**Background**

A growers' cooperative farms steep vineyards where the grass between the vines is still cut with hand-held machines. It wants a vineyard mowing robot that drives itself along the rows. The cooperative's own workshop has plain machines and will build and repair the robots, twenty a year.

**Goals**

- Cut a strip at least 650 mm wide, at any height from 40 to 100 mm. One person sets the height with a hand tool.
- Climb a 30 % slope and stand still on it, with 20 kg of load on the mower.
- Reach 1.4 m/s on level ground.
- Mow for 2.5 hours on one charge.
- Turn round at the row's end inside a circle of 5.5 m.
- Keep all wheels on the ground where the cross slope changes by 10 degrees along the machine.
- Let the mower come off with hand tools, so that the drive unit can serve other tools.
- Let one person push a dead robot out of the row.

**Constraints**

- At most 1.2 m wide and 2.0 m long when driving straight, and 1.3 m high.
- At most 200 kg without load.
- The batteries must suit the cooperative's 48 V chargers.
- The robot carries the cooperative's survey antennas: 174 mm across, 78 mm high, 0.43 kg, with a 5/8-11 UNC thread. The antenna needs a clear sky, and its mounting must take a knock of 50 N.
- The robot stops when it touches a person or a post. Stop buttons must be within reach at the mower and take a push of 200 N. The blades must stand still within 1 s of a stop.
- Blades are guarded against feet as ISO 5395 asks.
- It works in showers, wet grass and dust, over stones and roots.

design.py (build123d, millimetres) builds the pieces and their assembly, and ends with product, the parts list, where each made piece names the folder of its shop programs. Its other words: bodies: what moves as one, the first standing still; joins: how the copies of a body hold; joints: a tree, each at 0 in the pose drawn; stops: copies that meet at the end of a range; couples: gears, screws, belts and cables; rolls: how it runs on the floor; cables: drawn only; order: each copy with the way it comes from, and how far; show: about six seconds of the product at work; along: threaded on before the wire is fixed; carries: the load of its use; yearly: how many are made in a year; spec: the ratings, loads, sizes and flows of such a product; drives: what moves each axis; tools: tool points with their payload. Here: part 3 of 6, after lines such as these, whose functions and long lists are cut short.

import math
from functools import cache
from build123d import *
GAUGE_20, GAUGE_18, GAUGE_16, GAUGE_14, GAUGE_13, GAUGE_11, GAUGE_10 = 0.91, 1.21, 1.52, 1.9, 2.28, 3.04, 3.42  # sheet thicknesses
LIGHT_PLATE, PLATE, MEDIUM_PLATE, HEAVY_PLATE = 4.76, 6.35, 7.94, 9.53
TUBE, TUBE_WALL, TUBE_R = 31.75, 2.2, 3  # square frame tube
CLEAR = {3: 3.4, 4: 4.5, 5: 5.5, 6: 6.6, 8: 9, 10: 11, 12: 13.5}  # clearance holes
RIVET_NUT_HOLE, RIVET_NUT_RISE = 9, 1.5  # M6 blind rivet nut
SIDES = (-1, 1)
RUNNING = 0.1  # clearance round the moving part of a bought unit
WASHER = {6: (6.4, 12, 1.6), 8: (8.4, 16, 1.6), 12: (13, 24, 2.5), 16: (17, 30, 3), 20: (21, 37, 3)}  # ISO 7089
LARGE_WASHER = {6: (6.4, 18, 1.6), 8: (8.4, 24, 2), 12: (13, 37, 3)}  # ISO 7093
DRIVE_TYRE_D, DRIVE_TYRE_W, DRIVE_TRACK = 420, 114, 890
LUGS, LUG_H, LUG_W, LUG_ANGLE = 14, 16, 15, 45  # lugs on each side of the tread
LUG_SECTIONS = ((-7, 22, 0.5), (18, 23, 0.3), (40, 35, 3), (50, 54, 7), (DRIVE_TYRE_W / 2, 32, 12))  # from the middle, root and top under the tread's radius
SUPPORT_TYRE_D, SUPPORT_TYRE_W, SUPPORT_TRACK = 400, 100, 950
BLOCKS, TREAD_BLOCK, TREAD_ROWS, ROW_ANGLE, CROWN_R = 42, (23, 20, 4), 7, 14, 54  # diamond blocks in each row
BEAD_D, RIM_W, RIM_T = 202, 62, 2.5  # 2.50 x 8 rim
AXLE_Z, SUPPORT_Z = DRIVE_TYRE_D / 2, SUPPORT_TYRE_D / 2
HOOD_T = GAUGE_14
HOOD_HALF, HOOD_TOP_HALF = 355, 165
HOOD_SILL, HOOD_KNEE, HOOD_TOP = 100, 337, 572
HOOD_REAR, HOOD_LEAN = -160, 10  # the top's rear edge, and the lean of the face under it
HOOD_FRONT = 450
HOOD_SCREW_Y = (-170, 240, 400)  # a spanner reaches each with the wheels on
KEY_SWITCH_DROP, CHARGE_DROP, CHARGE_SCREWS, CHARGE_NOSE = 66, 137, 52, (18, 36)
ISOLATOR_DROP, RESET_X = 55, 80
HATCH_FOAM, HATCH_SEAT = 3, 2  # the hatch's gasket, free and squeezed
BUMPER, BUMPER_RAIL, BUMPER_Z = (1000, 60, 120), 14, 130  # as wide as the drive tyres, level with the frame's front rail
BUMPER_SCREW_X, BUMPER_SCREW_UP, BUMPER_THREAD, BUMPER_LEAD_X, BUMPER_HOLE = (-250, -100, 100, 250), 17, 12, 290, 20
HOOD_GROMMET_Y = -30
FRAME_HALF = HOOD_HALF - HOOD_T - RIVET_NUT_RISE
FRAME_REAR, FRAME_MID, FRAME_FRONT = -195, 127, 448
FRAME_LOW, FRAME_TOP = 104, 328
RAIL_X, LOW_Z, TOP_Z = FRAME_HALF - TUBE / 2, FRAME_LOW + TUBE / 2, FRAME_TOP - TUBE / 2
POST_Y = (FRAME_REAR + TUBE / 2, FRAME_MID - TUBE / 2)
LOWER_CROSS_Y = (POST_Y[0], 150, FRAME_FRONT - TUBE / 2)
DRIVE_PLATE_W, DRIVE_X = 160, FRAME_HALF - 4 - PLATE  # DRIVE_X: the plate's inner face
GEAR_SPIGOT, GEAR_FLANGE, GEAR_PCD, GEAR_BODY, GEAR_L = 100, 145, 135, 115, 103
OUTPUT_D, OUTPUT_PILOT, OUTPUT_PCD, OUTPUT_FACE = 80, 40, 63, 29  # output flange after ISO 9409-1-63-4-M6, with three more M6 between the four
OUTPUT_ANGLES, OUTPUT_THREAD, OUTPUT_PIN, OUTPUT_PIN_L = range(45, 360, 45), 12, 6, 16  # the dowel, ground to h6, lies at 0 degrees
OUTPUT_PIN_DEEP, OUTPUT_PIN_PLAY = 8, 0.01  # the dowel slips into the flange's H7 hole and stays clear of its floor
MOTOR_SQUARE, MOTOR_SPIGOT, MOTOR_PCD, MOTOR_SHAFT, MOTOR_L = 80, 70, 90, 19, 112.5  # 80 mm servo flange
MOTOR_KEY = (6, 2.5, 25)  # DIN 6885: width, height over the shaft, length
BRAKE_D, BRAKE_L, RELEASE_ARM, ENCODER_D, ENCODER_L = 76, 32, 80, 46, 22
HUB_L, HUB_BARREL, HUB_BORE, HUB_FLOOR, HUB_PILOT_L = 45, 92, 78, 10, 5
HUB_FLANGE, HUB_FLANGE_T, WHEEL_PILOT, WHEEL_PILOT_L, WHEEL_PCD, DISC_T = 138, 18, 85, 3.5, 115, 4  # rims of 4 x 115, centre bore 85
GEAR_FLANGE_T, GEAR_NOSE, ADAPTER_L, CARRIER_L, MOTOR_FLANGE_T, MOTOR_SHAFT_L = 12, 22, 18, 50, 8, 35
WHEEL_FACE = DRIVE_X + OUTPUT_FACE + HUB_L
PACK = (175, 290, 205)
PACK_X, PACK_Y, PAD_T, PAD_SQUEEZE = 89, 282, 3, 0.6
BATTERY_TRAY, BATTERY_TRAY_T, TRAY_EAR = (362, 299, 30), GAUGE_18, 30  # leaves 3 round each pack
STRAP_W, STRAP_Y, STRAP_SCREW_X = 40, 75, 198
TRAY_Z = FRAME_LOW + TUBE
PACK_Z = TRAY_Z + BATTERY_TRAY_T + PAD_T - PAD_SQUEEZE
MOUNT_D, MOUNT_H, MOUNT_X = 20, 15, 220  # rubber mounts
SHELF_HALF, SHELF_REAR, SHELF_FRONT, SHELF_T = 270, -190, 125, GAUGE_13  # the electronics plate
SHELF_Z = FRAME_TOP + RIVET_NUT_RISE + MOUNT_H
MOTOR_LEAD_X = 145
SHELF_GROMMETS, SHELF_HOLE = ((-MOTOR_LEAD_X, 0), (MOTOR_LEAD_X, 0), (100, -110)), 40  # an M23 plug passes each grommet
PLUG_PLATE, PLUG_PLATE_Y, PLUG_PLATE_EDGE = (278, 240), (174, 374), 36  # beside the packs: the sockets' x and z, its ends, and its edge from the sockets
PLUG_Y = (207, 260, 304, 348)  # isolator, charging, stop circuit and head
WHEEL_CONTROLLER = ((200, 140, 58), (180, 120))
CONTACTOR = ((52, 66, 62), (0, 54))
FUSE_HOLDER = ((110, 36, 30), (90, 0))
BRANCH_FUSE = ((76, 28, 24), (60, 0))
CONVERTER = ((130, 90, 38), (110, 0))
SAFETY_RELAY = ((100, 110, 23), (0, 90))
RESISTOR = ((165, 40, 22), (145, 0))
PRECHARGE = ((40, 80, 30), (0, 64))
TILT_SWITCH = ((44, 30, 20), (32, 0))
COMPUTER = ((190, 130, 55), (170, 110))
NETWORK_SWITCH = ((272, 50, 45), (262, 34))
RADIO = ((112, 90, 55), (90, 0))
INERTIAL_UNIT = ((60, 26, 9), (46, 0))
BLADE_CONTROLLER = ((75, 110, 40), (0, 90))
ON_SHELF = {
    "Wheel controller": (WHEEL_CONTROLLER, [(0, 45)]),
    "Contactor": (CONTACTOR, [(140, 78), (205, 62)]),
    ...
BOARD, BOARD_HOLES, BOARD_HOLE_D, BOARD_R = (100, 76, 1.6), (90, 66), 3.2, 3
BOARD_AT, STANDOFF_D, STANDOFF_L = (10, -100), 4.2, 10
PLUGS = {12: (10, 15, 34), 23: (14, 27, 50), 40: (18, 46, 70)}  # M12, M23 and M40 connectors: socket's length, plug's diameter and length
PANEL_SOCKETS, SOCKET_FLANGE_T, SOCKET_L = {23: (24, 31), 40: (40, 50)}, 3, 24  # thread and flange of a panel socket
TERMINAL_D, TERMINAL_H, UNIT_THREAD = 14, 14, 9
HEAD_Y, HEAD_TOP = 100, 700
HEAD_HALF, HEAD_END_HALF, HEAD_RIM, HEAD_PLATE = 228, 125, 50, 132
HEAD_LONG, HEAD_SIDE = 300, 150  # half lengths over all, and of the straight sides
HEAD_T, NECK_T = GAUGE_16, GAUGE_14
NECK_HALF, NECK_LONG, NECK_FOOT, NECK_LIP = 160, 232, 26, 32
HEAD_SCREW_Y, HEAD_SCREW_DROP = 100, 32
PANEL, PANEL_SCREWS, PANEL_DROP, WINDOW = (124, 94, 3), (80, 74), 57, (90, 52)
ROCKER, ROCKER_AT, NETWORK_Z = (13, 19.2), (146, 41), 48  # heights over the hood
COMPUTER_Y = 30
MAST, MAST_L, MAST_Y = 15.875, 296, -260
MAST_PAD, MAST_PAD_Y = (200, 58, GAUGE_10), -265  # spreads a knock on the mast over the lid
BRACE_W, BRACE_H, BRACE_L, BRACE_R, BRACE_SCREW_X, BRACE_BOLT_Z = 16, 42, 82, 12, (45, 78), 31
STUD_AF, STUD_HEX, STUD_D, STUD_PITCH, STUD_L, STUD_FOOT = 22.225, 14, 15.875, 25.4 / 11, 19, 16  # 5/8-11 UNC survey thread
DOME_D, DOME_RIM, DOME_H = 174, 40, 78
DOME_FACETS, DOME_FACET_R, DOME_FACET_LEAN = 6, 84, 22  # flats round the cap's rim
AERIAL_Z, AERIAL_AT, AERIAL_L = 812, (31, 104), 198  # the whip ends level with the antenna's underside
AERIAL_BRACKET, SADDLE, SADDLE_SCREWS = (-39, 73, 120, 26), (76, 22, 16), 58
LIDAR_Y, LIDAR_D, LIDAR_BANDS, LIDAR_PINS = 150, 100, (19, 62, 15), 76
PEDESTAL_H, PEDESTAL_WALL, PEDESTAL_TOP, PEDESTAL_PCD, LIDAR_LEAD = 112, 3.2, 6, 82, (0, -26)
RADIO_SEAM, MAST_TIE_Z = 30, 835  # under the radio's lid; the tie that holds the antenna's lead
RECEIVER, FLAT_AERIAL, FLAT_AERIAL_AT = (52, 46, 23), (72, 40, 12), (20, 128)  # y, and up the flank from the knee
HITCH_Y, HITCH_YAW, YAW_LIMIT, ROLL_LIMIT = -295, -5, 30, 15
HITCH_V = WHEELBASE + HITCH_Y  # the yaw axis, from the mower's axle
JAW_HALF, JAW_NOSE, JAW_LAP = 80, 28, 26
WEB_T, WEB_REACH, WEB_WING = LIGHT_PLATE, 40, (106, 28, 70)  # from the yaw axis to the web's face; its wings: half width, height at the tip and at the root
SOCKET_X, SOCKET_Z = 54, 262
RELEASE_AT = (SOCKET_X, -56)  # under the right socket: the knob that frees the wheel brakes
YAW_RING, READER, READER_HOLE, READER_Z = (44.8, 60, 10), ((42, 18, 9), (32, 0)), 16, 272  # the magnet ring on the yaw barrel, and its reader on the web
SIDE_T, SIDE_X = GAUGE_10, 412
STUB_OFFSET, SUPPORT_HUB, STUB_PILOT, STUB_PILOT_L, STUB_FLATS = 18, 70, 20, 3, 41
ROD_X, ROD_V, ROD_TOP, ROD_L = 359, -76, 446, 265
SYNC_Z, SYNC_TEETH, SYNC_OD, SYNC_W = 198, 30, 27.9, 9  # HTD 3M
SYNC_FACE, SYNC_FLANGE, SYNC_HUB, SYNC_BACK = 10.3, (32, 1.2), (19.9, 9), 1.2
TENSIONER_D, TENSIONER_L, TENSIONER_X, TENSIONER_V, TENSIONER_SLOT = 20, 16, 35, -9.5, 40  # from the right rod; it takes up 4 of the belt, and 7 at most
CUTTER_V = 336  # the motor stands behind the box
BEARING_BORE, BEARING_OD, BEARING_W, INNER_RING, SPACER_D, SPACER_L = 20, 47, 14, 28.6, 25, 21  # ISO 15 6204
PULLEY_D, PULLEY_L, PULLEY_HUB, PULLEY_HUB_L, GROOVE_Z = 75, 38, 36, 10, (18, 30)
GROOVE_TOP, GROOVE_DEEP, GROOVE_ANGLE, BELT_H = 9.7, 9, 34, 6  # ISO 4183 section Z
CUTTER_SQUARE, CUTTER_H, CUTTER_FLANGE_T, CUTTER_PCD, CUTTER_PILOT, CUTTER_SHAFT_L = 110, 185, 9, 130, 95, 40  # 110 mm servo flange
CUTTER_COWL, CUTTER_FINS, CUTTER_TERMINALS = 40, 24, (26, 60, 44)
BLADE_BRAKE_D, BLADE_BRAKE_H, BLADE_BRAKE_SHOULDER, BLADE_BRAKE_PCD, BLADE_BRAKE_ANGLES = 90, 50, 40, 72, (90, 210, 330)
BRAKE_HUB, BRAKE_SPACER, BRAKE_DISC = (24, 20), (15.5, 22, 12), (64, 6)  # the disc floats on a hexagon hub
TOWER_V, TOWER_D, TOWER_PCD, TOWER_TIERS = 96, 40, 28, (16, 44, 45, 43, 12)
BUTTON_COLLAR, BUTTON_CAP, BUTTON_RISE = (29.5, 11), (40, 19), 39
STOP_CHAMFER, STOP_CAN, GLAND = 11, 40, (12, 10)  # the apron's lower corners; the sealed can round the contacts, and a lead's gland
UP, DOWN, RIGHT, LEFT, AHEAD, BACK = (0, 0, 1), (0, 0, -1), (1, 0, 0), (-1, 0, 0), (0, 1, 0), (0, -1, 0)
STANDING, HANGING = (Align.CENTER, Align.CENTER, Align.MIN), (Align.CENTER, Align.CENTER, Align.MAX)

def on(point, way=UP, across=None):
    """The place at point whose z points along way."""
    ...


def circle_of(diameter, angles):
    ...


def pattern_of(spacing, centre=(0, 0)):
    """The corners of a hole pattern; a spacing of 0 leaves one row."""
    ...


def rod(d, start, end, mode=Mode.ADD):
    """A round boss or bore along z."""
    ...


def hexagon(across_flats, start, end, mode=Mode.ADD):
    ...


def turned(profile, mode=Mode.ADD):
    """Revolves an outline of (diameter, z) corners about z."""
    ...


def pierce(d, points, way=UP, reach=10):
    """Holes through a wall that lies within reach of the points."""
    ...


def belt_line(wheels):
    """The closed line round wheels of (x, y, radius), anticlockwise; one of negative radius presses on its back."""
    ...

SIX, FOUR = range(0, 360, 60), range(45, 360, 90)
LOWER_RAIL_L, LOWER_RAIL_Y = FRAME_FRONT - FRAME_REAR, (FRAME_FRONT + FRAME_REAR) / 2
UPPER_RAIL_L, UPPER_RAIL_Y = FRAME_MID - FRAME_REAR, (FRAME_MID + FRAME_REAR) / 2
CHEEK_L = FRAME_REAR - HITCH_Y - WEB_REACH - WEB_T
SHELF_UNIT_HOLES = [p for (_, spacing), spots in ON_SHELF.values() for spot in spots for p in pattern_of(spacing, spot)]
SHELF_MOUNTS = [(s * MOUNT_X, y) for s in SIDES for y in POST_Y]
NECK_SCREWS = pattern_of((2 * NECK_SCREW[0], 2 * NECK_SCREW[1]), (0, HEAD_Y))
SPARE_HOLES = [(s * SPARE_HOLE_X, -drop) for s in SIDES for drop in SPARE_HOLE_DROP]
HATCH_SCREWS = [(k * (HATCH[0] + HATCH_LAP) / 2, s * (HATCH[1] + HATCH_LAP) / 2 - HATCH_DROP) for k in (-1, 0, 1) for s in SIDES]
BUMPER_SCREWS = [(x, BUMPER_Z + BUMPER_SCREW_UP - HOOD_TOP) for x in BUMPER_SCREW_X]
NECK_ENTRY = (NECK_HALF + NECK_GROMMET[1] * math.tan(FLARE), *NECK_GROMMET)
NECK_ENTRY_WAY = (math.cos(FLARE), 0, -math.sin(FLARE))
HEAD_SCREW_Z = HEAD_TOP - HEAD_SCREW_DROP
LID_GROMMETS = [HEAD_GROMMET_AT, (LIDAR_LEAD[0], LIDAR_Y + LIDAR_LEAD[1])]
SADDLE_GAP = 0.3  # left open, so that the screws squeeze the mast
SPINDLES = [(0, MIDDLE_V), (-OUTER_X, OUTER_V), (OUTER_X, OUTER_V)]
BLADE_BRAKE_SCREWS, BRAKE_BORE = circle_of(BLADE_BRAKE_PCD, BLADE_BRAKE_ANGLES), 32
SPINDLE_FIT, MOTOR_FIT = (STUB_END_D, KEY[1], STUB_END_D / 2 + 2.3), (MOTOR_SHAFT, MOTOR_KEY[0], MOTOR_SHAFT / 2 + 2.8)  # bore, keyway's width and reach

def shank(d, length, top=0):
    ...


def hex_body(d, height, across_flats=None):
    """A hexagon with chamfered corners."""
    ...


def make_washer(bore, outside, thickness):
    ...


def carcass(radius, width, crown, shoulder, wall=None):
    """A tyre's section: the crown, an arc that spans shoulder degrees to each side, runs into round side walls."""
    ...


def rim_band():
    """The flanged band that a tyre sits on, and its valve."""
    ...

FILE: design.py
@cache
def make_drive_tyre():
    radius, slope = DRIVE_TYRE_D / 2, math.tan(math.radians(LUG_ANGLE))
    with BuildPart() as lug:
        for z, root, top in LUG_SECTIONS:
            with BuildSketch(Plane.XY.offset(z).rotated((0, 0, math.degrees(z * slope / radius)))):
                Polygon((radius - root, -LUG_W), (radius - top, -LUG_W * 0.7), (radius - top, LUG_W * 0.7), (radius - root, LUG_W), align=None)
        loft(ruled=True)
    with BuildPart() as tyre:
        carcass(radius - LUG_H, DRIVE_TYRE_W - 8, 80, 30, 6)
        add([Rot(0, 0, 180 / LUGS * k) * one for first, one in enumerate((lug.part, lug.part.mirror(Plane.XY))) for k in range(first, 2 * LUGS, 2)])
    return tyre.part


DISC_Z = WHEEL_FACE - DRIVE_TRACK / 2


@cache
def make_drive_rim():
    band, flat = BEAD_D - 2 * RIM_T + 1, HUB_FLANGE + 10
    with BuildPart() as rim:
        rim_band()
        turned([(WHEEL_PILOT, DISC_Z), (flat, DISC_Z), (band, -DISC_T), (band, 0), (flat - 2, DISC_Z + DISC_T), (WHEEL_PILOT, DISC_Z + DISC_T)])
        pierce(CLEAR[10], [(*p, DISC_Z) for p in circle_of(WHEEL_PCD, FOUR)])
    return rim.part


@cache
def make_support_tyre():
    radius, (along, across, high) = SUPPORT_TYRE_D / 2, TREAD_BLOCK
    with BuildPart() as block:
        with BuildSketch(Plane.XY.offset(CROWN_R - high - 2)):
            Polygon((along / 2, 0), (0, across / 2), (-along / 2, 0), (0, -across / 2), align=None)
        extrude(amount=high + 1.1)
    with BuildPart() as tyre:
        carcass(radius - high, SUPPORT_TYRE_W, CROWN_R - high, 56, 5)
        rows = [row - TREAD_ROWS // 2 for row in range(TREAD_ROWS)]
        tilted = [on((radius - CROWN_R, 0, 0), (math.cos(math.radians(row * ROW_ANGLE)), 0, math.sin(math.radians(row * ROW_ANGLE))), AHEAD) for row in rows]
        add([Rot(0, 0, 360 / BLOCKS * (k + row % 2 / 2)) * at * block.part for row, at in zip(rows, tilted) for k in range(BLOCKS)])
    return tyre.part


HUB_START = SIDE_X + STUB_OFFSET - SUPPORT_TRACK / 2
HUB_END = HUB_START + SUPPORT_HUB


@cache
def make_support_rim():
    with BuildPart() as rim:
        rim_band()
        rod(BEAD_D - 4, -2, 2)
        rod(BEARING_OD + 5, HUB_START + 1, HUB_END - 1)
        with PolarLocations(WHEEL_PCD / 2, 4, 45):
            rod(13, -8, 8)  # the bolts through its two halves
        rod(BEARING_OD - 4, HUB_START, HUB_END, Mode.SUBTRACT)
        for end, way in ((HUB_START, 1), (HUB_END, -1)):
            rod(BEARING_OD, end, end + way * (BEARING_W + 1), Mode.SUBTRACT)
    return rim.part


@cache
def make_support_bearings():
    with BuildPart() as bearings:
        rod(SPACER_D, HUB_START, HUB_END)
        for end, way in ((HUB_START, 1), (HUB_END, -1)):
            rod(BEARING_OD, end + way, end + way * (BEARING_W + 1))
        rod(BEARING_BORE, HUB_START, HUB_END, Mode.SUBTRACT)
    return bearings.part


# ================================================================ connections of bought units
def sockets(ports):
    """Keyed M12, M23 and M40 sockets, stud terminals (size 6) and cable entries (size 0)."""
    for size, point, way in ports.values():
        with Locations(on(point, way)):
            if size in PLUGS:
                rod(size, -3, PLUGS[size][0])
                rod(0.7 * size, 2, PLUGS[size][0], Mode.SUBTRACT)
                with Locations((0.35 * size, 0, 2)):
                    Box(0.2 * size, 0.12 * size, PLUGS[size][0] - 3, align=STANDING)
            elif size:
                rod(TERMINAL_D, -1, TERMINAL_H - 5)
                rod(size, 0, TERMINAL_H)
            else:
                rod(8, -2, 1)


def glands(name, d=GLAND[0], length=GLAND[1]):
    """A gland or connector barrel that ends at each of a unit's cable entries."""
    with Locations(*[on(point, way) for _, point, way in PORTS[name].values()]):
        rod(d, -length - 2, 0)
    sockets(PORTS[name])


def on_top(unit, **ports):
    return {name: (size, (x, y, unit[0][2]), UP) for name, (size, x, y) in ports.items()}


MOTOR_BACK, CUTTER_LEADS = -GEAR_L - MOTOR_L, ("thermistor", "u", "v", "w")
CONTACTS_DEEP, CONTACTS_L = 47, 38
PORTS = {  # size, place and direction
    "Wheel motor": {"phases": (23, (0, MOTOR_SQUARE / 2, MOTOR_LEAD_X - DRIVE_X), AHEAD)},
    "Wheel brake": {"coil": (12, (0, BRAKE_D / 2, MOTOR_BACK - BRAKE_L / 2), AHEAD), "release": (0, (0, -RELEASE_ARM, MOTOR_BACK - BRAKE_L / 2 + 2), UP)},
    "Wheel encoder": {"signal": (12, (0, ENCODER_D / 2, MOTOR_BACK - BRAKE_L - ENCODER_L / 2), AHEAD)},
    "Battery pack": {"power": (40, (0, 122, PACK[2]), UP)},
    "Wheel controller": on_top(WHEEL_CONTROLLER, left=(23, -75, -20), right=(23, 75, -20), left_encoder=(12, -80, -55), right_encoder=(12, 80, -55), resistor=(12, -35, -55), bus=(12, 20, -55), hitch=(12, 50, -55), plus=(6, 70, 45), minus=(6, 10, 45)),
    "Contactor": on_top(CONTACTOR, line=(6, 13, 15), load=(6, -13, 15), coil=(12, 0, -16)),
    "Fuse holder": on_top(FUSE_HOLDER, line=(6, 40, 0), load=(6, -40, 0)),
    **{name: on_top(BRANCH_FUSE, line=(6, 20, 0), load=(6, -20, 0)) for name in ("Charge fuse", "Converter fuse", "Mower fuse", "Charge diode")},
    "Precharge unit": on_top(PRECHARGE, line=(6, 0, 28), load=(6, 0, 8), demand=(12, 0, -12), coil=(12, 0, -30)),
    "Tilt switch": on_top(TILT_SWITCH, contacts=(0, 0, 0)),
    "Yaw reader": {"signal": (0, (0, 0, 0), DOWN)},
    "Bumper rail": {"contacts": (0, (-BUMPER_LEAD_X, BUMPER_SCREW_UP, 0), DOWN)},
    "Converter": on_top(CONVERTER, line=(12, -40, 25), head=(12, 45, 28), mower=(12, 45, 0), relay=(12, 45, -28)),
    "Safety relay": on_top(SAFETY_RELAY, tilt=(12, -32, -38), supply=(12, 0, -38), first=(12, 32, -38), stops=(12, -32, 0), brake=(12, 0, 0), release=(12, 32, 0),
                           board=(12, -32, 38), second=(12, 0, 38), hood=(12, 32, 38)),
    "Braking resistor": on_top(RESISTOR, line=(12, 60, 0)),
    "Computer": {name: (12, (x, -COMPUTER[0][1] / 2, 28), BACK) for name, x in (("inertial", -75), ("network", -40), ("bus", -12), ("board", 12), ("supply", 70))},
    "Network switch": on_top(NETWORK_SWITCH, lidar=(12, 115, 0), computer=(12, 75, 0), supply=(12, -35, 0), radio=(12, -65, 0), receiver=(12, -95, 0)) | {"aerial": (0, (22, NETWORK_SWITCH[0][1] / 2, 27), AHEAD)},
    "Radio": {"network": (0, (RADIO[0][0] / 2, 0, 46), RIGHT), "corrections": (0, (RADIO[0][0] / 2, 20, 46), RIGHT), "aerial": (0, (-36, -RADIO[0][1] / 2, 42), BACK), "receiver": (0, (-48, 0, RADIO[0][2]), UP)},
    "Receiver": {"antenna": (0, (RECEIVER[0] / 2 + 12, 0, 12), RIGHT), "data": (0, (-RECEIVER[0] / 2 - 6, 0, 14), LEFT)},
    "Inertial unit": {"data": (0, (-20, -INERTIAL_UNIT[0][1] / 2, 4.5), BACK)},
    "Flat aerial": {"lead": (0, (FLAT_AERIAL[0] / 2, 0, 6), RIGHT)},
    "Dome base": {"lead": (0, (52, 0, 22), RIGHT)},
    "Cutter motor": {name: (0, (-CUTTER_SQUARE / 2 - CUTTER_TERMINALS[0], y, 30), LEFT) for name, y in zip(CUTTER_LEADS, (21, 7, -7, -21))},
    "Blade brake": {"coil": (0, (-BLADE_BRAKE_D / 2 - GLAND[1], 0, 24), LEFT)},
    "Stop button contacts": {"lead": (0, (-STOP_CAN / 2 - GLAND[1], 0, 10 - CONTACTS_DEEP), LEFT)},
    "Blade controller": on_top(BLADE_CONTROLLER, plus=(6, 15, 44), minus=(6, 15, 18), enable=(12, 15, -10), thermistor=(0, -26, -10), u=(6, -14, -38), v=(6, 4, -38), w=(6, 22, -38)),
    **{name: {"plug": (size, (0, 0, SOCKET_FLANGE_T), UP)} for name, size in (("Hitch socket", 23), ("Signal socket", 23), ("Charge lead socket", 23), ("Isolator socket", 40))},
    "Isolator": {"line": (6, (-14, 0, -40), DOWN), "load": (6, (14, 0, -40), DOWN)},
}


@cache
def make_plug(size):
    """The socket's end meets it at z = 0."""
    _, outside, length = PLUGS[size]
    with BuildPart() as plug:
        turned([(size + 0.6, -7), (outside, -7), (outside, 5), (outside - 2, 6), (outside - 2, 0.7 * length), (0.6 * outside, length), (0, length), (0, 0), (size, 0), (size, -6.7)])
    return plug.part


def housed(name, unit, corner=4):
    """A case with its tapped feet and its connections."""
    size, spacing = unit
    with BuildSketch() as plan:
        RectangleRounded(*size[:2], corner)
    extrude(plan.sketch, amount=size[2])
    with Locations(*pattern_of(spacing)):
        rod(4, 0, min(UNIT_THREAD, size[2] - 1), Mode.SUBTRACT)
    sockets(PORTS[name])


def fins(size, count, depth):
    """Cooling grooves along a case's near and far sides."""
    with Locations(*[(0, 0, 14 + 7 * k) for k in range(count)]):
        with GridLocations(0, size[1], 1, 2):
            Box(size[0] + 2, 2 * depth, 4, mode=Mode.SUBTRACT)


@cache
def make_unit(name, unit, grooves=0):
    with BuildPart() as case:
        housed(name, unit)
        if grooves:
            fins(unit[0], grooves, 5)
    return case.part


# ================================================================ wheel drive (z outward from the drive plate's inner face)
INPUT_D, SUN_D = 40, 16
MOTOR_SCREWS, INPUT_SCREW_Z = circle_of(MOTOR_PCD, FOUR), 20 - GEAR_L

@cache
def make_gear_housing():
    with BuildPart() as housing:
        turned([(0, GEAR_NOSE), (GEAR_SPIGOT - 2, GEAR_NOSE), (GEAR_SPIGOT - 0.03, GEAR_NOSE - 1), (GEAR_SPIGOT - 0.03, 0), (GEAR_FLANGE, 0), (GEAR_FLANGE, -GEAR_FLANGE_T),
                (GEAR_BODY, -GEAR_FLANGE_T), (GEAR_BODY, 1 - GEAR_L), (GEAR_BODY - 2, -GEAR_L), (0, -GEAR_L)])
        rod(OUTPUT_D + RUNNING, -CARRIER_L - RUNNING, GEAR_NOSE, Mode.SUBTRACT)
        rod(INPUT_D + RUNNING, -GEAR_L, -CARRIER_L, Mode.SUBTRACT)
        rod(MOTOR_SPIGOT, -GEAR_L, 4 - GEAR_L, Mode.SUBTRACT)
        with PolarLocations(GEAR_PCD / 2, 6):
            rod(6, -GEAR_FLANGE_T, 0, Mode.SUBTRACT)
        with Locations(*MOTOR_SCREWS):
            rod(6, -GEAR_L, ADAPTER_L - GEAR_L, Mode.SUBTRACT)
        pierce(9, [(GEAR_BODY / 2, 0, INPUT_SCREW_Z)], RIGHT, GEAR_BODY / 2)  # to the input's set screw
    return housing.part


@cache
def make_gear_output():
    with BuildPart() as output:
        turned([(0, -CARRIER_L), (OUTPUT_D, -CARRIER_L), (OUTPUT_D, OUTPUT_FACE - 0.5), (OUTPUT_D - 1, OUTPUT_FACE), (OUTPUT_PILOT + 1, OUTPUT_FACE), (OUTPUT_PILOT, OUTPUT_FACE - 0.5), (OUTPUT_PILOT, OUTPUT_FACE - 6), (0, OUTPUT_FACE - 6)])
        rod(SUN_D + RUNNING, -CARRIER_L, 20 - CARRIER_L, Mode.SUBTRACT)
        with Locations(*circle_of(OUTPUT_PCD, OUTPUT_ANGLES)):
            rod(6, OUTPUT_FACE - OUTPUT_THREAD, OUTPUT_FACE, Mode.SUBTRACT)
        with Locations((OUTPUT_PCD / 2, 0)):
            rod(OUTPUT_PIN + OUTPUT_PIN_PLAY, OUTPUT_FACE - OUTPUT_PIN_DEEP, OUTPUT_FACE, Mode.SUBTRACT)
    return output.part


@cache
def make_gear_input():
    mouth, floor = 5 - GEAR_L, MOTOR_SHAFT_L + 1 - GEAR_L
    with BuildPart() as sun:
        turned([(MOTOR_SHAFT + 1, mouth), (INPUT_D, mouth), (INPUT_D, -CARRIER_L - RUNNING), (SUN_D, -CARRIER_L - RUNNING), (SUN_D, 19 - CARRIER_L), (0, 19 - CARRIER_L), (0, floor), (MOTOR_SHAFT, floor), (MOTOR_SHAFT, mouth + 0.5)])
        with Locations((0, 0, mouth)):
            Box(MOTOR_SHAFT / 2 + MOTOR_KEY[1] + 0.3, MOTOR_KEY[0], floor - mouth, align=(Align.MIN, Align.CENTER, Align.MIN), mode=Mode.SUBTRACT)
        pierce(6, [(INPUT_D / 2, 0, INPUT_SCREW_Z)], RIGHT)
    return sun.part


ROTOR_D = 42


@cache
def make_wheel_motor():
    with BuildPart() as case:
        with BuildSketch(Plane.XY.offset(-GEAR_L)):
            RectangleRounded(MOTOR_SQUARE, MOTOR_SQUARE, 6)
        extrude(amount=-MOTOR_L)
        rod(MOTOR_SPIGOT - 0.03, -GEAR_L, 3 - GEAR_L)
        with PolarLocations(MOTOR_PCD / 2, 4, 45):
            rod(CLEAR[6], -GEAR_L - MOTOR_FLANGE_T, -GEAR_L, Mode.SUBTRACT)
            with Locations((4, 0, -GEAR_L - MOTOR_FLANGE_T)):
                Box(20, 40, MOTOR_L, align=HANGING, mode=Mode.SUBTRACT)
        rod(ROTOR_D + 1, MOTOR_BACK + 12 - RUNNING, -GEAR_L - 16 + RUNNING, Mode.SUBTRACT)
        rod(MOTOR_SHAFT + RUNNING, MOTOR_BACK, 3 - GEAR_L, Mode.SUBTRACT)
        sockets(PORTS["Wheel motor"])
    return case.part


def motor_key(z):
    with BuildSketch(Plane.YZ) as key:
        with Locations((0, z)):
            SlotOverall(MOTOR_KEY[2], MOTOR_KEY[0], rotation=90)
    extrude(key.sketch, amount=MOTOR_SHAFT / 2 + MOTOR_KEY[1])


@cache
def make_wheel_rotor():
    end = MOTOR_SHAFT_L - GEAR_L
    with BuildPart() as rotor:
        shank(MOTOR_SHAFT, -MOTOR_BACK + BRAKE_L + 8, end)
        chamfer(rotor.faces().sort_by(Axis.Z)[-1].edges(), 0.5)
        rod(ROTOR_D, MOTOR_BACK + 12, -GEAR_L - 16)
        motor_key(end - 2 - MOTOR_KEY[2] / 2)
    return rotor.part


@cache
def make_wheel_brake():
    with BuildPart() as brake:
        turned([(MOTOR_SHAFT + 1, MOTOR_BACK), (BRAKE_D, MOTOR_BACK), (BRAKE_D, MOTOR_BACK - BRAKE_L + 2), (BRAKE_D - 4, MOTOR_BACK - BRAKE_L), (MOTOR_SHAFT + 1, MOTOR_BACK - BRAKE_L)])
        with Locations((0, 2 - BRAKE_D / 2, MOTOR_BACK - BRAKE_L / 2)):
            Box(14, RELEASE_ARM - BRAKE_D / 2 + 9, 4, align=(Align.CENTER, Align.MAX, Align.CENTER))  # the hand release's lever
        sockets(PORTS["Wheel brake"])
    return brake.part


@cache
def make_wheel_encoder():
    face = MOTOR_BACK - BRAKE_L
    with BuildPart() as encoder:
        turned([(MOTOR_SHAFT + 1, face), (ENCODER_D, face), (ENCODER_D, face - ENCODER_L + 2), (ENCODER_D - 4, face - ENCODER_L), (0, face - ENCODER_L), (0, face - 10), (MOTOR_SHAFT + 1, face - 10)])
        sockets(PORTS["Wheel encoder"])
    return encoder.part


# ================================================================ battery and switches (the panel's face is z = 0)
@cache
def make_battery_pack():
    with BuildPart() as pack:
        with BuildSketch():
            RectangleRounded(*PACK[:2], 8)
        extrude(amount=PACK[2])
        with BuildSketch(Plane.YZ):
            with Locations((0, PACK[2])):
                RectangleRounded(104, 60, 12)
                RectangleRounded(88, 44, 5, mode=Mode.SUBTRACT)
        extrude(amount=10, both=True)  # handle
        sockets(PORTS["Battery pack"])
    return pack.part


NECK_D, NECK_L = 22, 13  # the threaded neck of a 22 mm operator


@cache
def make_operator_body(collar, height):
    with BuildPart() as body:
        rod(collar, 0, height)
        fillet(body.edges().group_by(Axis.Z)[-1], 1.2)
        shank(NECK_D, NECK_L)
        rod(18.2, 2, height, Mode.SUBTRACT)
    return body.part


@cache
def make_operator_nut():
    with BuildPart() as nut:
        rod(29, 0, 6)
        with PolarLocations(29 / 2, 6):
            rod(3, 0, 6, Mode.SUBTRACT)
        rod(NECK_D, 0, 6, Mode.SUBTRACT)
    return nut.part


@cache
def make_operator_contacts():
    with BuildPart() as contacts:
        with Locations((0, 0, -NECK_L)):
            Box(BUTTON_COLLAR[0], BUTTON_COLLAR[0], 6, align=HANGING)
            with GridLocations(0, 10, 1, 2):
                Box(CONTACTS_L, 9.7, CONTACTS_DEEP - NECK_L, align=HANGING)
        with Locations(*pattern_of((CONTACTS_L - 10, 10))):
            rod(6.5, -CONTACTS_DEEP, 2 - CONTACTS_DEEP, Mode.SUBTRACT)  # terminal screws
    return contacts.part


@cache
def make_stop_contacts():
    with BuildPart() as can:
        rod(STOP_CAN, -CONTACTS_DEEP, -NECK_L)
        chamfer(can.edges().filter_by(GeomType.CIRCLE), 2)
        glands("Stop button contacts")
    return can.part


@cache
def make_reset_button():
    with BuildPart() as button:
        add(make_operator_body(30, 9))
        rod(18.2, 2, 8)
    return button.part


RELEASE_DEEP = 40


@cache
def make_release_knob():
    with BuildPart() as knob:
        turned([(0, 0), (28, 0), (28, 6), (12, 8), (12, 22), (34, 28), (34, 36), (28, 40), (0, 40)])
        shank(NECK_D, RELEASE_DEEP)
    return knob.part


@cache
def make_bumper_rail():
    with BuildPart() as rail:
        Box(*BUMPER[:2], BUMPER_RAIL, align=STANDING)
        with Locations(*[(x, BUMPER_SCREW_UP) for x in BUMPER_SCREW_X]):
            rod(6, 0, BUMPER_THREAD, Mode.SUBTRACT)
        sockets(PORTS["Bumper rail"])
    return rail.part


@cache
def make_bumper_cushion():
    with BuildPart() as cushion:
        with Locations((0, 0, BUMPER_RAIL)):
            Box(*BUMPER[:2], BUMPER[2] - BUMPER_RAIL, align=STANDING)
        fillet(cushion.edges().group_by(Axis.Z)[-1], 24)
    return cushion.part


@cache
def make_stop_cap():
    across, height = BUTTON_CAP
    with BuildPart() as cap:
        rod(across, BUTTON_RISE - height, BUTTON_RISE)
        fillet(cap.edges().group_by(Axis.Z)[-1], 4)
        rod(18, BUTTON_COLLAR[1] - 4, BUTTON_RISE - height)
    return cap.part


@cache
def make_key_switch():
    with BuildPart() as switch:
        add(make_operator_body(30, 9))
        rod(18.2, 2, 10)
        with Locations((0, 0, 10)):
            Box(2, 8, 8, mode=Mode.SUBTRACT)  # keyway
    return switch.part


@cache
def make_isolator():
    with BuildPart() as body:
        rod(52, -40, -HOOD_T)
        rod(NECK_D, -HOOD_T, NECK_L)
        rod(12, 0, NECK_L, Mode.SUBTRACT)
        sockets(PORTS["Isolator"])
    return body.part


@cache
def make_isolator_key():
    with BuildPart() as key:
        rod(12, 0, NECK_L)
        rod(16, NECK_L, NECK_L + 6)
        with BuildSketch(Plane.XZ):
            with Locations((0, NECK_L + 16)):
                RectangleRounded(50, 22, 8)
        extrude(amount=4, both=True)
    return key.part


CHARGE_FLANGE, POLE, POLE_PITCH = (26, 64, 6), (12, 13), 16


@cache
def make_charge_socket():
    with BuildPart() as socket:
        with BuildSketch():
            RectangleRounded(*CHARGE_FLANGE[:2], 6)
        extrude(amount=CHARGE_FLANGE[2])
        with BuildSketch():
            RectangleRounded(*CHARGE_NOSE, 2)
        extrude(amount=-28)
        with GridLocations(0, POLE_PITCH, 1, 2):
            Box(*POLE, 30, mode=Mode.SUBTRACT)  # the two poles
        with GridLocations(0, CHARGE_SCREWS, 1, 2):
            rod(4, 0, CHARGE_FLANGE[2], Mode.SUBTRACT)
    return socket.part


@cache
def make_charge_cap():
    with BuildPart() as cap:
        with BuildSketch(Plane.XY.offset(CHARGE_FLANGE[2])):
            RectangleRounded(CHARGE_NOSE[0] + 6, CHARGE_NOSE[1] + 6, 5)
        extrude(amount=4)
        fillet(cap.edges().group_by(Axis.Z)[-1], 1.5)
        with Locations((0, 0, CHARGE_FLANGE[2])):
            with GridLocations(0, POLE_PITCH, 1, 2):
                Box(*POLE, 5, align=HANGING)
    return cap.part


@cache
def make_rocker_switch():
    with BuildPart() as switch:
        Box(21, 15, 2, align=STANDING)
        Box(19, 12.7, 11, align=HANGING)
        with BuildSketch(Plane.XZ):
            Polygon((-8.3, 2), (8.3, 2), (8.3, 5.1), (0, 3.1), (-8.3, 3.1), align=None)
        extrude(amount=5, both=True)
        with GridLocations(7, 0, 2, 1):
            Box(0.8, 4.8, 17.1, align=HANGING)
    return switch.part


@cache
def make_panel_socket(name):
    across, flange_d = PANEL_SOCKETS[PORTS[name]["plug"][0]]
    with BuildPart() as socket:
        rod(flange_d, 0, SOCKET_FLANGE_T)
        shank(across, SOCKET_L)
        sockets(PORTS[name])
    return socket.part


# ================================================================ sensors and aerials
LIDAR_THREAD = 6.35  # 1/4-20 UNC


@cache
def make_lidar_base():
    with BuildPart() as base:
        rod(LIDAR_D, 0, LIDAR_BANDS[0])
        chamfer(base.edges().group_by(Axis.Z)[0], 1)
        rod(LIDAR_THREAD, 0, 9, Mode.SUBTRACT)
        with GridLocations(LIDAR_PINS, 0, 2, 1):
            rod(4.05, 0, 5, Mode.SUBTRACT)
    return base.part


@cache
def make_lidar_window():
    with BuildPart() as window:
        rod(LIDAR_D - 2, LIDAR_BANDS[0], sum(LIDAR_BANDS[:2]))
    return window.part


@cache
def make_lidar_cap():
    with BuildPart() as cap:
        rod(LIDAR_D - 1, sum(LIDAR_BANDS[:2]), sum(LIDAR_BANDS))
        fillet(cap.edges().group_by(Axis.Z)[-1], 5)
    return cap.part


@cache
def make_tripod_screw():
    with BuildPart() as screw:
        shank(LIDAR_THREAD, 12.7)
        rod(9.5, 0, LIDAR_THREAD)
        hexagon(4.8, 3, LIDAR_THREAD, Mode.SUBTRACT)
    return screw.part


@cache
def make_dome_base():
    with BuildPart() as base:
        turned([(0, STUD_L + 2), (STUD_D, STUD_L + 2), (STUD_D, 0), (46, 0), (56, 5), (60, 19), (112, 25), (DOME_D - 14, DOME_RIM - 5), (DOME_D - 6, DOME_RIM), (0, DOME_RIM)])
        with Locations(on(*PORTS["Dome base"]["lead"][1:])):
            rod(11, -24, 0)  # TNC socket
    return base.part


@cache
def make_dome_cap():
    with BuildPart() as cap:
        with BuildSketch(Plane.XZ):
            with BuildLine():
                Polyline((0, DOME_H), (0, DOME_RIM), (DOME_D / 2 - 2, DOME_RIM))
                ThreePointArc((DOME_D / 2 - 2, DOME_RIM), (DOME_D / 2, DOME_RIM + 7), (DOME_D / 2 - 5, DOME_RIM + 16))
                ThreePointArc((DOME_D / 2 - 5, DOME_RIM + 16), (DOME_D / 2 - 20, DOME_H - 11), (DOME_D / 2 - 38, DOME_H - 4))
                ThreePointArc((DOME_D / 2 - 38, DOME_H - 4), (DOME_D / 4 - 18, DOME_H - 1), (0, DOME_H))
            make_face()
        revolve(axis=Axis.Z)
        with PolarLocations(DOME_FACET_R, DOME_FACETS):
            with Locations(Pos(0, 0, DOME_RIM) * Rot(0, -DOME_FACET_LEAN, 0)):
                Box(20, DOME_D, 2 * DOME_H, align=(Align.MIN, Align.CENTER, Align.CENTER), mode=Mode.SUBTRACT)
    return cap.part


WHIP_THREAD = 12


@cache
def make_whip():
    with BuildPart() as whip:
        turned([(0, 0), (16, 0), (16, 14), (10, 30), (9, 60), (8, AERIAL_L), (0, AERIAL_L)])
        fillet(whip.edges().group_by(Axis.Z)[-1], 3)
        shank(8, WHIP_THREAD)
    return whip.part


@cache
def make_puck(size):
    with BuildPart() as puck:
        with BuildSketch():
            RectangleRounded(*size[:2], 8)
        extrude(amount=size[2])
        fillet(puck.edges().group_by(Axis.Z)[-1], 3)
    return puck.part


@cache
def make_flat_aerial():
    with BuildPart() as aerial:
        add(make_puck(FLAT_AERIAL))
        sockets(PORTS["Flat aerial"])
    return aerial.part


@cache
def make_receiver():
    with BuildPart() as receiver:
        add(make_puck(RECEIVER))
        glands("Receiver", 9, 12)
        with Locations(on((-6, -RECEIVER[1] / 2, 9), BACK)):
            rod(10, -1, 3)  # its cap over the set-up socket
    return receiver.part


@cache
def make_radio():
    with BuildPart() as radio:
        housed("Radio", RADIO)
        with BuildSketch(Plane.XY.offset(RADIO_SEAM)):
            RectangleRounded(*RADIO[0][:2], 4)
            RectangleRounded(RADIO[0][0] - 3, RADIO[0][1] - 3, 2.5, mode=Mode.SUBTRACT)
        extrude(amount=-2, mode=Mode.SUBTRACT)
    return radio.part


@cache
def make_yaw_ring():
    with BuildPart() as ring:
        add(make_washer(*YAW_RING))
        pierce(4, [(0, -YAW_RING[1] / 2, YAW_RING[2] / 2)], BACK)
    return ring.part


@cache
def make_tower_tier(tier):
    foot = sum(TOWER_TIERS[:tier])
    with BuildPart() as lamp:
        rod(TOWER_D, foot, foot + TOWER_TIERS[tier])
        chamfer(lamp.edges().group_by(Axis.Z)[-1], 1.5)
        if not tier:
            with PolarLocations(TOWER_PCD / 2, 3, 90):
                rod(4, 0, UNIT_THREAD, Mode.SUBTRACT)
    return lamp.part


TIE_MOUNT = (19, 19, 6)


@cache
def make_tie_mount():
    """With its tie drawn shut."""
    with BuildPart() as mount:
        Box(*TIE_MOUNT[:2], 2, align=STANDING)
        with BuildSketch(Plane.YZ):
            with Locations((0, 11)):
                SlotOverall(20, 18, rotation=90)
                SlotOverall(18, 16, rotation=90, mode=Mode.SUBTRACT)
        extrude(amount=2, both=True)
    return mount.part


# ================================================================ cutter drive and belts
CUTTER_SCREWS, CUTTER_CORE, CUTTER_ROTOR = circle_of(CUTTER_PCD, FOUR), CUTTER_SQUARE - 14, (56, 25, 115)  # the rotor's diameter and ends


@cache
def make_cutter_motor():
    rotor_d, low, high = CUTTER_ROTOR
    with BuildPart() as case:
        with BuildSketch():
            RectangleRounded(CUTTER_SQUARE, CUTTER_SQUARE, 6)
            with Locations(*CUTTER_SCREWS):
                Circle(CLEAR[8] / 2, mode=Mode.SUBTRACT)
        extrude(amount=CUTTER_FLANGE_T)
        with BuildSketch():
            Circle(CUTTER_CORE / 2)
            with PolarLocations(CUTTER_CORE / 2, CUTTER_FINS):
                Rectangle(CUTTER_SQUARE - CUTTER_CORE - 2, 3)
        extrude(amount=CUTTER_H - CUTTER_COWL)
        rod(CUTTER_SQUARE, CUTTER_H - CUTTER_COWL, CUTTER_H)  # the fan's cowl
        fillet(case.edges().group_by(Axis.Z)[-1], 8)
        with PolarLocations(CUTTER_SQUARE / 4, 12):
            with Locations((0, 0, CUTTER_H)):
                Box(24, 5, 6, mode=Mode.SUBTRACT)  # its air inlet
        with Locations((-CUTTER_SQUARE / 2 - CUTTER_TERMINALS[0], 0, CUTTER_FLANGE_T)):
            Box(CUTTER_TERMINALS[0] + 20, *CUTTER_TERMINALS[1:], align=(Align.MIN, Align.CENTER, Align.MIN))
        rod(CUTTER_PILOT, -3, 0)
        rod(rotor_d + 1, low - RUNNING, high + RUNNING, Mode.SUBTRACT)
        rod(MOTOR_SHAFT + RUNNING, -3, CUTTER_H - 10, Mode.SUBTRACT)
        sockets(PORTS["Cutter motor"])
    return case.part


@cache
def make_cutter_rotor():
    with BuildPart() as rotor:
        shank(MOTOR_SHAFT - 0.02, CUTTER_SHAFT_L, CUTTER_H - 11)
        rod(*CUTTER_ROTOR)
        motor_key(4 + MOTOR_KEY[2] / 2 - CUTTER_SHAFT_L)
    return rotor.part


@cache
def make_blade_brake():
    with BuildPart() as brake:
        rod(BLADE_BRAKE_D, 0, BLADE_BRAKE_H)
        chamfer(brake.edges().group_by(Axis.Z)[-1], 2)
        rod(BRAKE_DISC[0] + 1, 0, BRAKE_DISC[1] + 2 * RUNNING, Mode.SUBTRACT)
        rod(BRAKE_BORE, 0, BRAKE_HUB[1] + 10, Mode.SUBTRACT)
        with Locations(*[(*p, BLADE_BRAKE_H) for p in BLADE_BRAKE_SCREWS]):
            CounterBoreHole(CLEAR[4] / 2, 8 / 2, BLADE_BRAKE_H - BLADE_BRAKE_SHOULDER)
        glands("Blade brake")
    return brake.part


@cache
def make_brake_disc():
    with BuildPart() as disc:
        rod(BRAKE_DISC[0], RUNNING, BRAKE_DISC[1] + RUNNING)
        hexagon(BRAKE_HUB[0] + RUNNING, 0, BRAKE_HUB[1], Mode.SUBTRACT)
    return disc.part


@cache
def make_brake_hub():
    bore, key, reach = SPINDLE_FIT
    with BuildPart() as hub:
        hex_body(bore, BRAKE_HUB[1], BRAKE_HUB[0])
        rod(bore, 0, BRAKE_HUB[1], Mode.SUBTRACT)
        Box(reach, key, BRAKE_HUB[1], align=(Align.MIN, Align.CENTER, Align.MIN), mode=Mode.SUBTRACT)
    return hub.part


@cache
def make_v_belt():
    """Round the motor's pulley, the middle one and the right one."""
    def loop(radius):
        return Face(belt_line([(*p, radius) for p in ((0, CUTTER_V), SPINDLES[0], SPINDLES[2])]))

    with BuildPart() as belt:
        extrude(loop(PULLEY_D / 2), amount=GROOVE_TOP / 2, both=True)
        extrude(loop(PULLEY_D / 2 - BELT_H), amount=GROOVE_TOP / 2, both=True, mode=Mode.SUBTRACT)
        for end in (0, -1):
            flank = belt.faces().sort_by(Axis.Z)[end]
            chamfer(flank.inner_wires()[0].edges(), BELT_H - 0.01, BELT_H * math.tan(math.radians(GROOVE_ANGLE / 2)), reference=flank)
    return belt.part


SYNC_HUB_TOP = SYNC_FACE / 2 + SYNC_FLANGE[1] + SYNC_HUB[1]


@cache
def make_sync_pulley():
    """z counts from the middle of its teeth; its hub is the journal in the rod's steady."""
    with BuildPart() as wheel:
        with BuildSketch():
            Circle(SYNC_OD / 2)
            with PolarLocations(SYNC_OD / 2 - 0.3, SYNC_TEETH):
                Circle(0.95, mode=Mode.SUBTRACT)
        extrude(amount=SYNC_FACE / 2, both=True)
        for s in SIDES:
            rod(SYNC_FLANGE[0], s * SYNC_FACE / 2, s * (SYNC_FACE / 2 + SYNC_FLANGE[1]))
        rod(SYNC_HUB[0], SYNC_HUB_TOP - SYNC_HUB[1], SYNC_HUB_TOP)
        chamfer(wheel.edges().group_by(Axis.Z)[-1], 0.5)
        Cylinder(12 / 2, 4 * SYNC_FACE, mode=Mode.SUBTRACT)
        pierce(4, [(0, -SYNC_OD / 2, 0)], BACK)
    return wheel.part


@cache
def make_sync_belt():
    # drawn to the lands between its teeth
    def loop(out):
        return Face(belt_line([(-ROD_X, 0, SYNC_OD / 2 + out), (ROD_X - TENSIONER_X, TENSIONER_V, out - SYNC_BACK - TENSIONER_D / 2), (ROD_X, 0, SYNC_OD / 2 + out)]))

    with BuildPart() as belt:
        extrude(loop(SYNC_BACK), amount=SYNC_W / 2, both=True)
        extrude(loop(0), amount=SYNC_W / 2, both=True, mode=Mode.SUBTRACT)
    return belt.part


# ================================================================ where every copy lies
PLACES, AT, BODY = {}, {}, {}
MOWER = Pos(0, HITCH_Y, 0) * Rot(0, 0, HITCH_YAW) * Pos(0, -HITCH_V, 0)
FLIP = Rot(180, 0, 0)


def place(name, *locations, body="traction unit"):
    """Books copies of a piece on a body, or on one body each, and gives their names."""
    copies = []
    for at, carrier in zip(locations, [body] * len(locations) if isinstance(body, str) else body):
        PLACES.setdefault(name, []).append(at)
        copies.append(f"{name}-{len(PLACES[name])}")
        AT[copies[-1]], BODY[copies[-1]] = at, carrier
    return copies


def over(frame, points, z, way=UP):
    """Places at (x, y) points of a frame, at one height."""
    return [frame * on((x, y, z), way) for x, y in points]


def plug_in(units):
    """A plug on each socket of these copies."""
    return [plug for unit in units for size, point, way in PORTS[unit.rsplit("-", 1)[0]].values() if size in PLUGS
            for plug in place("Signal plug" if unit.startswith("Signal") else f"M{size} plug", AT[unit] * on(point, way) * Pos(0, 0, PLUGS[size][0]), body=BODY[unit])]


def panel_sockets(t, *named):
    """Sockets in a wall t thick, each given as name and place, with their nuts."""
    return ([copy for name, at in named for copy in place(name, at)],
            [copy for name, at in named for copy in place("Isolator socket nut" if name == "Isolator socket" else "Socket nut", at * Pos(0, 0, -t) * FLIP)])


def sided(name):
    return [f"left {name}", f"right {name}"]


# ---------------------------------------------------------------- traction frame
WORLD = Location()
DRIVES = [on((s * DRIVE_X, 0, AXLE_Z), (s, 0, 0), (0, s, 0)) for s in SIDES]
BAY = Pos(0, PACK_Y, TRAY_Z)
STRAP_SPOTS = pattern_of((2 * STRAP_SCREW_X, 2 * STRAP_Y))
pan = place("Belly pan", Pos(0, 0, FRAME_LOW))
lower_rails = place("Lower side rail", *[on((s * RAIL_X, LOWER_RAIL_Y, LOW_Z), AHEAD, (s, 0, 0)) for s in SIDES])
upper_rails = place("Upper side rail", *[on((s * RAIL_X, UPPER_RAIL_Y, TOP_Z), AHEAD) for s in SIDES])
lower_crosses = place("Lower cross rail", *[on((0, y, LOW_Z), RIGHT) for y in LOWER_CROSS_Y])
upper_crosses = place("Upper cross rail", *[on((0, y, TOP_Z), RIGHT, UP) for y in POST_Y])
posts = place("Post", *[on((s * RAIL_X, y, (FRAME_LOW + FRAME_TOP) / 2), UP, (-s, 0, 0)) for s in SIDES for y in POST_Y])
drive_plates = place("Drive plate", *DRIVES)
collars = place("Grass collar", *[at * Pos(0, 0, PLATE) for at in DRIVES])
jaws = place("Hitch jaw", Pos(0, HITCH_Y, FRAME_LOW + TUBE), Pos(0, HITCH_Y, FRAME_TOP - TUBE - PLATE))
web = place("Hitch web", on((0, HITCH_Y + WEB_REACH, SOCKET_Z), BACK))
cheeks = place("Hitch cheek", *[on((s * JAW_HALF, FRAME_REAR - CHEEK_L / 2, (FRAME_LOW + FRAME_TOP) / 2), (s, 0, 0)) for s in SIDES])
plug_plate = place("Plug plate", Pos(PLUG_PLATE[0], 0, PLUG_PLATE[1]))
battery_tray = place("Battery tray", BAY)
strap_nuts = place("Clinch nut M6", *over(BAY, STRAP_SPOTS, BATTERY_TRAY[2] - BATTERY_TRAY_T, DOWN))
HOOD_FIXINGS = [on((s * FRAME_HALF, y, LOW_Z), (s, 0, 0)) for s in SIDES for y in HOOD_SCREW_Y]
rivet_nuts = place("Rivet nut", *HOOD_FIXINGS, *over(WORLD, SHELF_MOUNTS, FRAME_TOP))

# ---------------------------------------------------------------- wheel drives
WHEELS, ROTORS = sided("drive wheel"), sided("motor rotor")
TYRES = [at * Pos(0, 0, DRIVE_TRACK / 2 - DRIVE_X) for at in DRIVES]
gear_housings = place("Gear housing", *DRIVES)
gear_outputs = place("Gear output", *DRIVES, body=WHEELS)
gear_inputs = place("Gear input", *DRIVES, body=ROTORS)
wheel_motors = place("Wheel motor", *DRIVES)
wheel_rotors = place("Wheel rotor", *DRIVES, body=ROTORS)
wheel_brakes = place("Wheel brake", *DRIVES)
wheel_encoders = place("Wheel encoder", *DRIVES)
input_screws = place("Set screw M6x6", *[at * on((MOTOR_SHAFT / 2 + MOTOR_KEY[1] + 6, 0, INPUT_SCREW_Z), RIGHT) for at in DRIVES], body=ROTORS)
motor_screws = [place("Cap screw M6x20", *over(at, MOTOR_SCREWS, -GEAR_L - MOTOR_FLANGE_T, DOWN)) for at in DRIVES]
gear_bolts = [place("Bolt M6x16", *over(at, circle_of(GEAR_PCD, SIX), PLATE)) for at in DRIVES]
wheel_hubs = place("Wheel hub", *[at * Pos(0, 0, OUTPUT_FACE) for at in DRIVES], body=WHEELS)
hub_dowels = place("Hub dowel", *[at * Pos(OUTPUT_PCD / 2, 0, OUTPUT_FACE + HUB_FLOOR - OUTPUT_PIN_L) for at in DRIVES], body=WHEELS)
hub_screws = [place("Cap screw M6x20", *over(at, circle_of(OUTPUT_PCD, OUTPUT_ANGLES), OUTPUT_FACE + HUB_FLOOR), body=wheel) for at, wheel in zip(DRIVES, WHEELS)]
drive_rims = place("Drive rim", *TYRES, body=WHEELS)
drive_tyres = place("Drive tyre", TYRES[0] * FLIP, TYRES[1], body=WHEELS)  # the lugs of both point forward on top
wheel_bolts = [place("Bolt M10x20", *over(at, circle_of(WHEEL_PCD, FOUR), DISC_Z + DISC_T), body=wheel) for at, wheel in zip(TYRES, WHEELS)]
motor_plugs = plug_in(wheel_motors + wheel_brakes + wheel_encoders)

# ---------------------------------------------------------------- battery and electronics plate
SHELF, BOARD_Z = Pos(0, 0, SHELF_Z), STANDOFF_L + BOARD[2]
MOUNTS = over(WORLD, SHELF_MOUNTS, FRAME_TOP + RIVET_NUT_RISE)
pad = place("Battery pad", BAY * Pos(0, 0, BATTERY_TRAY_T))
packs = place("Battery pack", *[Pos(s * PACK_X, PACK_Y, PACK_Z) for s in SIDES])
straps = place("Battery strap", *[Pos(0, PACK_Y + s * STRAP_Y, PACK_Z + PACK[2]) * Rot(0, 0, 90) for s in SIDES])
strap_screws = place("Cap screw M6x10", *over(BAY, STRAP_SPOTS, BATTERY_TRAY[2] + GAUGE_16))
pack_plugs = plug_in(packs)
hitch_sockets, hitch_socket_nuts = panel_sockets(WEB_T, *zip(("Hitch socket", "Signal socket"), over(AT[web[0]], pattern_of((2 * SOCKET_X, 0)), 0)))
hood_sockets, hood_socket_nuts = panel_sockets(GAUGE_16, *zip(("Isolator socket", "Charge lead socket", "Signal socket", "Signal socket"), over(AT[plug_plate[0]], [(0, y) for y in PLUG_Y], 0)))
hitch_plugs, hood_plugs = plug_in(hitch_sockets), plug_in(hood_sockets)
release_knob = place("Release knob", AT[web[0]] * Pos(*RELEASE_AT, 0))
release_nut = place("Release knob nut", AT[release_knob[0]] * Pos(0, 0, -WEB_T) * FLIP)
yaw_reader = place("Yaw reader", AT[web[0]] * Pos(0, READER_Z - SOCKET_Z, 0))
reader_screws = place("Button screw M4x10", *over(AT[yaw_reader[0]], pattern_of(READER[1]), -WEB_T, DOWN))
mount_feet = place("Mount plate", *MOUNTS)
mount_rubbers = place("Mount rubber", *MOUNTS)
mount_tops = place("Mount plate", *[at * Pos(0, 0, MOUNT_H) * FLIP for at in MOUNTS])
shelf = place("Electronics plate", SHELF)
shelf_nuts = place("Lock nut M6", *over(SHELF, SHELF_MOUNTS, SHELF_T))
shelf_grommets = place("Shelf grommet", *over(SHELF, SHELF_GROMMETS, SHELF_T))
shelf_units = [copy for name, (_, spots) in ON_SHELF.items() for copy in place(name, *over(SHELF, spots, SHELF_T))]
shelf_screws = place("Button screw M4x10", *over(SHELF, SHELF_UNIT_HOLES, 0, DOWN))
shelf_plugs = plug_in(shelf_units)


def mount_board(face, body):
    """Standoffs, board and screws; face is the far side of the sheet that carries them."""
    holes = pattern_of(BOARD_HOLES)
    return (place("Standoff", *over(face, holes, 0), body=body), place("IO board", face * Pos(0, 0, STANDOFF_L), body=body), place("Cap screw M3x6", *over(face, holes, BOARD_Z), body=body))


shelf_standoffs, shelf_board, shelf_board_screws = mount_board(SHELF * Pos(*BOARD_AT, 0), "traction unit")

# ---------------------------------------------------------------- hood, neck and head
ROOF, NECK, LID = Pos(0, 0, HOOD_TOP), Pos(0, HEAD_Y, HOOD_TOP), Pos(0, HEAD_Y, HEAD_TOP)
REAR = Pos(0, HOOD_REAR, HOOD_TOP) * Rot(90 - HOOD_LEAN, 0, 0)
FRONT = on((0, HOOD_FRONT, HOOD_TOP), AHEAD, LEFT)
KEY_SWITCH, ISOLATOR = REAR * Pos(0, -KEY_SWITCH_DROP, HOOD_T), FRONT * Pos(0, -ISOLATOR_DROP, HOOD_T)
FLANK = Vector(HOOD_TOP_HALF - HOOD_HALF, 0, HOOD_TOP - HOOD_KNEE).normalized()
hood_shell, hood_rear, hood_front = place("Hood shell", ROOF), place("Hood rear", REAR), place("Hood front", FRONT)
hood_washers = place("Washer M6", *[at * Pos(0, 0, RIVET_NUT_RISE + HOOD_T) for at in HOOD_FIXINGS])
hood_bolts = place("Bolt M6x20", *[AT[washer] * Pos(0, 0, WASHER[6][2]) for washer in hood_washers])
hatch, hatch_nuts = place("Battery hatch", FRONT * Pos(0, 0, HOOD_T + HATCH_SEAT)), place("Clinch nut M5", *over(FRONT, HATCH_SCREWS, 0, DOWN))
hatch_gasket = place("Hatch gasket", AT[hatch[0]])
hatch_screws = place("Button screw M5x10", *over(AT[hatch[0]], HATCH_SCREWS, HOOD_T))
bumper = [copy for name in ("Bumper rail", "Bumper cushion") for copy in place(name, FRONT * Pos(0, BUMPER_Z - HOOD_TOP, HOOD_T))]
bumper_screws = place("Button screw M6x12", *over(FRONT, BUMPER_SCREWS, 0, DOWN))
reset_button = place("Reset button", ISOLATOR * Pos(-RESET_X, 0, 0))

reset_nut, reset_contacts = place("Reset button nut", AT[reset_button[0]] * Pos(0, 0, -HOOD_T) * FLIP), place("Reset button contacts", AT[reset_button[0]])
blanking_plugs = place("Blanking plug", *over(REAR, SPARE_HOLES, HOOD_T))
neck_nuts = place("Clinch nut M6", *over(ROOF, NECK_SCREWS, -HOOD_T, DOWN))
hood_grommet = place("Hood grommet", ROOF * Pos(0, HOOD_GROMMET_Y, 0))
key_switch = place("Key switch", KEY_SWITCH)
key_nut, key_contacts = place("Key switch nut", KEY_SWITCH * Pos(0, 0, -HOOD_T) * FLIP), place("Key switch contacts", KEY_SWITCH)
charge_socket = [copy for name in ("Charge socket", "Charge cap") for copy in place(name, REAR * Pos(0, -CHARGE_DROP, HOOD_T))]
charge_screws = place("Button screw M4x8", *over(REAR, pattern_of((0, CHARGE_SCREWS), (0, -CHARGE_DROP)), 0, DOWN))
isolator, isolator_nut, isolator_key = place("Isolator", ISOLATOR), place("Isolator nut", ISOLATOR), place("Isolator key", ISOLATOR)
flat_aerial = place("Flat aerial", on(Vector(HOOD_HALF, FLAT_AERIAL_AT[0], HOOD_KNEE) + FLANK * FLAT_AERIAL_AT[1], (FLANK.Z, 0, -FLANK.X), FLANK))

NECK_WALL = NECK * on((0, -NECK_LONG, 0), BACK)
HEAD_FIXINGS = [on((s * HEAD_HALF, HEAD_Y + y, HEAD_SCREW_Z), (s, 0, 0)) for s in SIDES for y in (-HEAD_SCREW_Y, HEAD_SCREW_Y)]
neck_tray = place("Neck tray", NECK)
neck_walls = place("Neck rear", NECK * Pos(0, -NECK_LONG, 0)) + place("Neck front", NECK * Rot(0, 0, 180) * Pos(0, -NECK_LONG, 0))
neck_screws = place("Button screw M6x10", *over(ROOF, NECK_SCREWS, NECK_T))
head_nuts = place("Clinch nut M5", *[at * Pos(0, 0, -HEAD_T - NECK_T) * FLIP for at in HEAD_FIXINGS])
head_screws = place("Button screw M5x8", *HEAD_FIXINGS)
neck_grommet = place("Head grommet", NECK * on(NECK_ENTRY, NECK_ENTRY_WAY, AHEAD))
rocker = place("Rocker switch", NECK_WALL * Pos(*ROCKER_AT, 0) * Rot(0, 0, 90))
network_switch = place("Network switch", NECK * on((0, NECK_T - NECK_LONG, NETWORK_Z), AHEAD, LEFT))
network_screws = place("Button screw M4x8", *over(NECK_WALL, pattern_of(NETWORK_SWITCH[1], (0, NETWORK_Z)), 0))
computer = place("Computer", NECK * Pos(0, COMPUTER_Y, NECK_T))
computer_screws = place("Button screw M4x10", *over(NECK, pattern_of(COMPUTER[1], (0, COMPUTER_Y)), -HOOD_T, DOWN))
neck_plugs = plug_in(network_switch + computer)

PLATE_FACE = LID * on((0, -HEAD_LONG, -PANEL_DROP), BACK)
MAST_FOOT, LIDAR = LID * Pos(0, MAST_Y, 0), LID * Pos(0, LIDAR_Y, PEDESTAL_H)
DOME = MAST_FOOT * Pos(0, 0, MAST_L + STUD_HEX)
BRACKET = Pos(0, HEAD_Y + MAST_Y + MAST / 2, AERIAL_Z)
SADDLE_AT = BRACKET * on((0, -SADDLE_GAP, SADDLE[2] / 2 - AERIAL_BRACKET[3]), AHEAD)
BRACE_SPOTS = [(x, 0) for x in BRACE_SCREW_X]
head_lid = place("Head lid", LID)
panel = place("Service panel", PLATE_FACE)
panel_screws = place("Button screw M4x12", *over(PLATE_FACE, pattern_of(PANEL_SCREWS), PANEL[2]))
panel_nuts = place("Lock nut M4", *over(PLATE_FACE, pattern_of(PANEL_SCREWS), -HEAD_T, DOWN))
lid_grommets = place("Lid grommet", *over(LID, LID_GROMMETS, 0))
mast = place("Mast", MAST_FOOT)
mast_pad = place("Mast pad", MAST_FOOT * Pos(0, 0, -HEAD_T))
mast_washer = place("Large washer M8", MAST_FOOT * Pos(0, 0, -HEAD_T - MAST_PAD[2]) * FLIP)
mast_bolt = place("Bolt M8x25", AT[mast_washer[0]] * Pos(0, 0, LARGE_WASHER[8][2]))
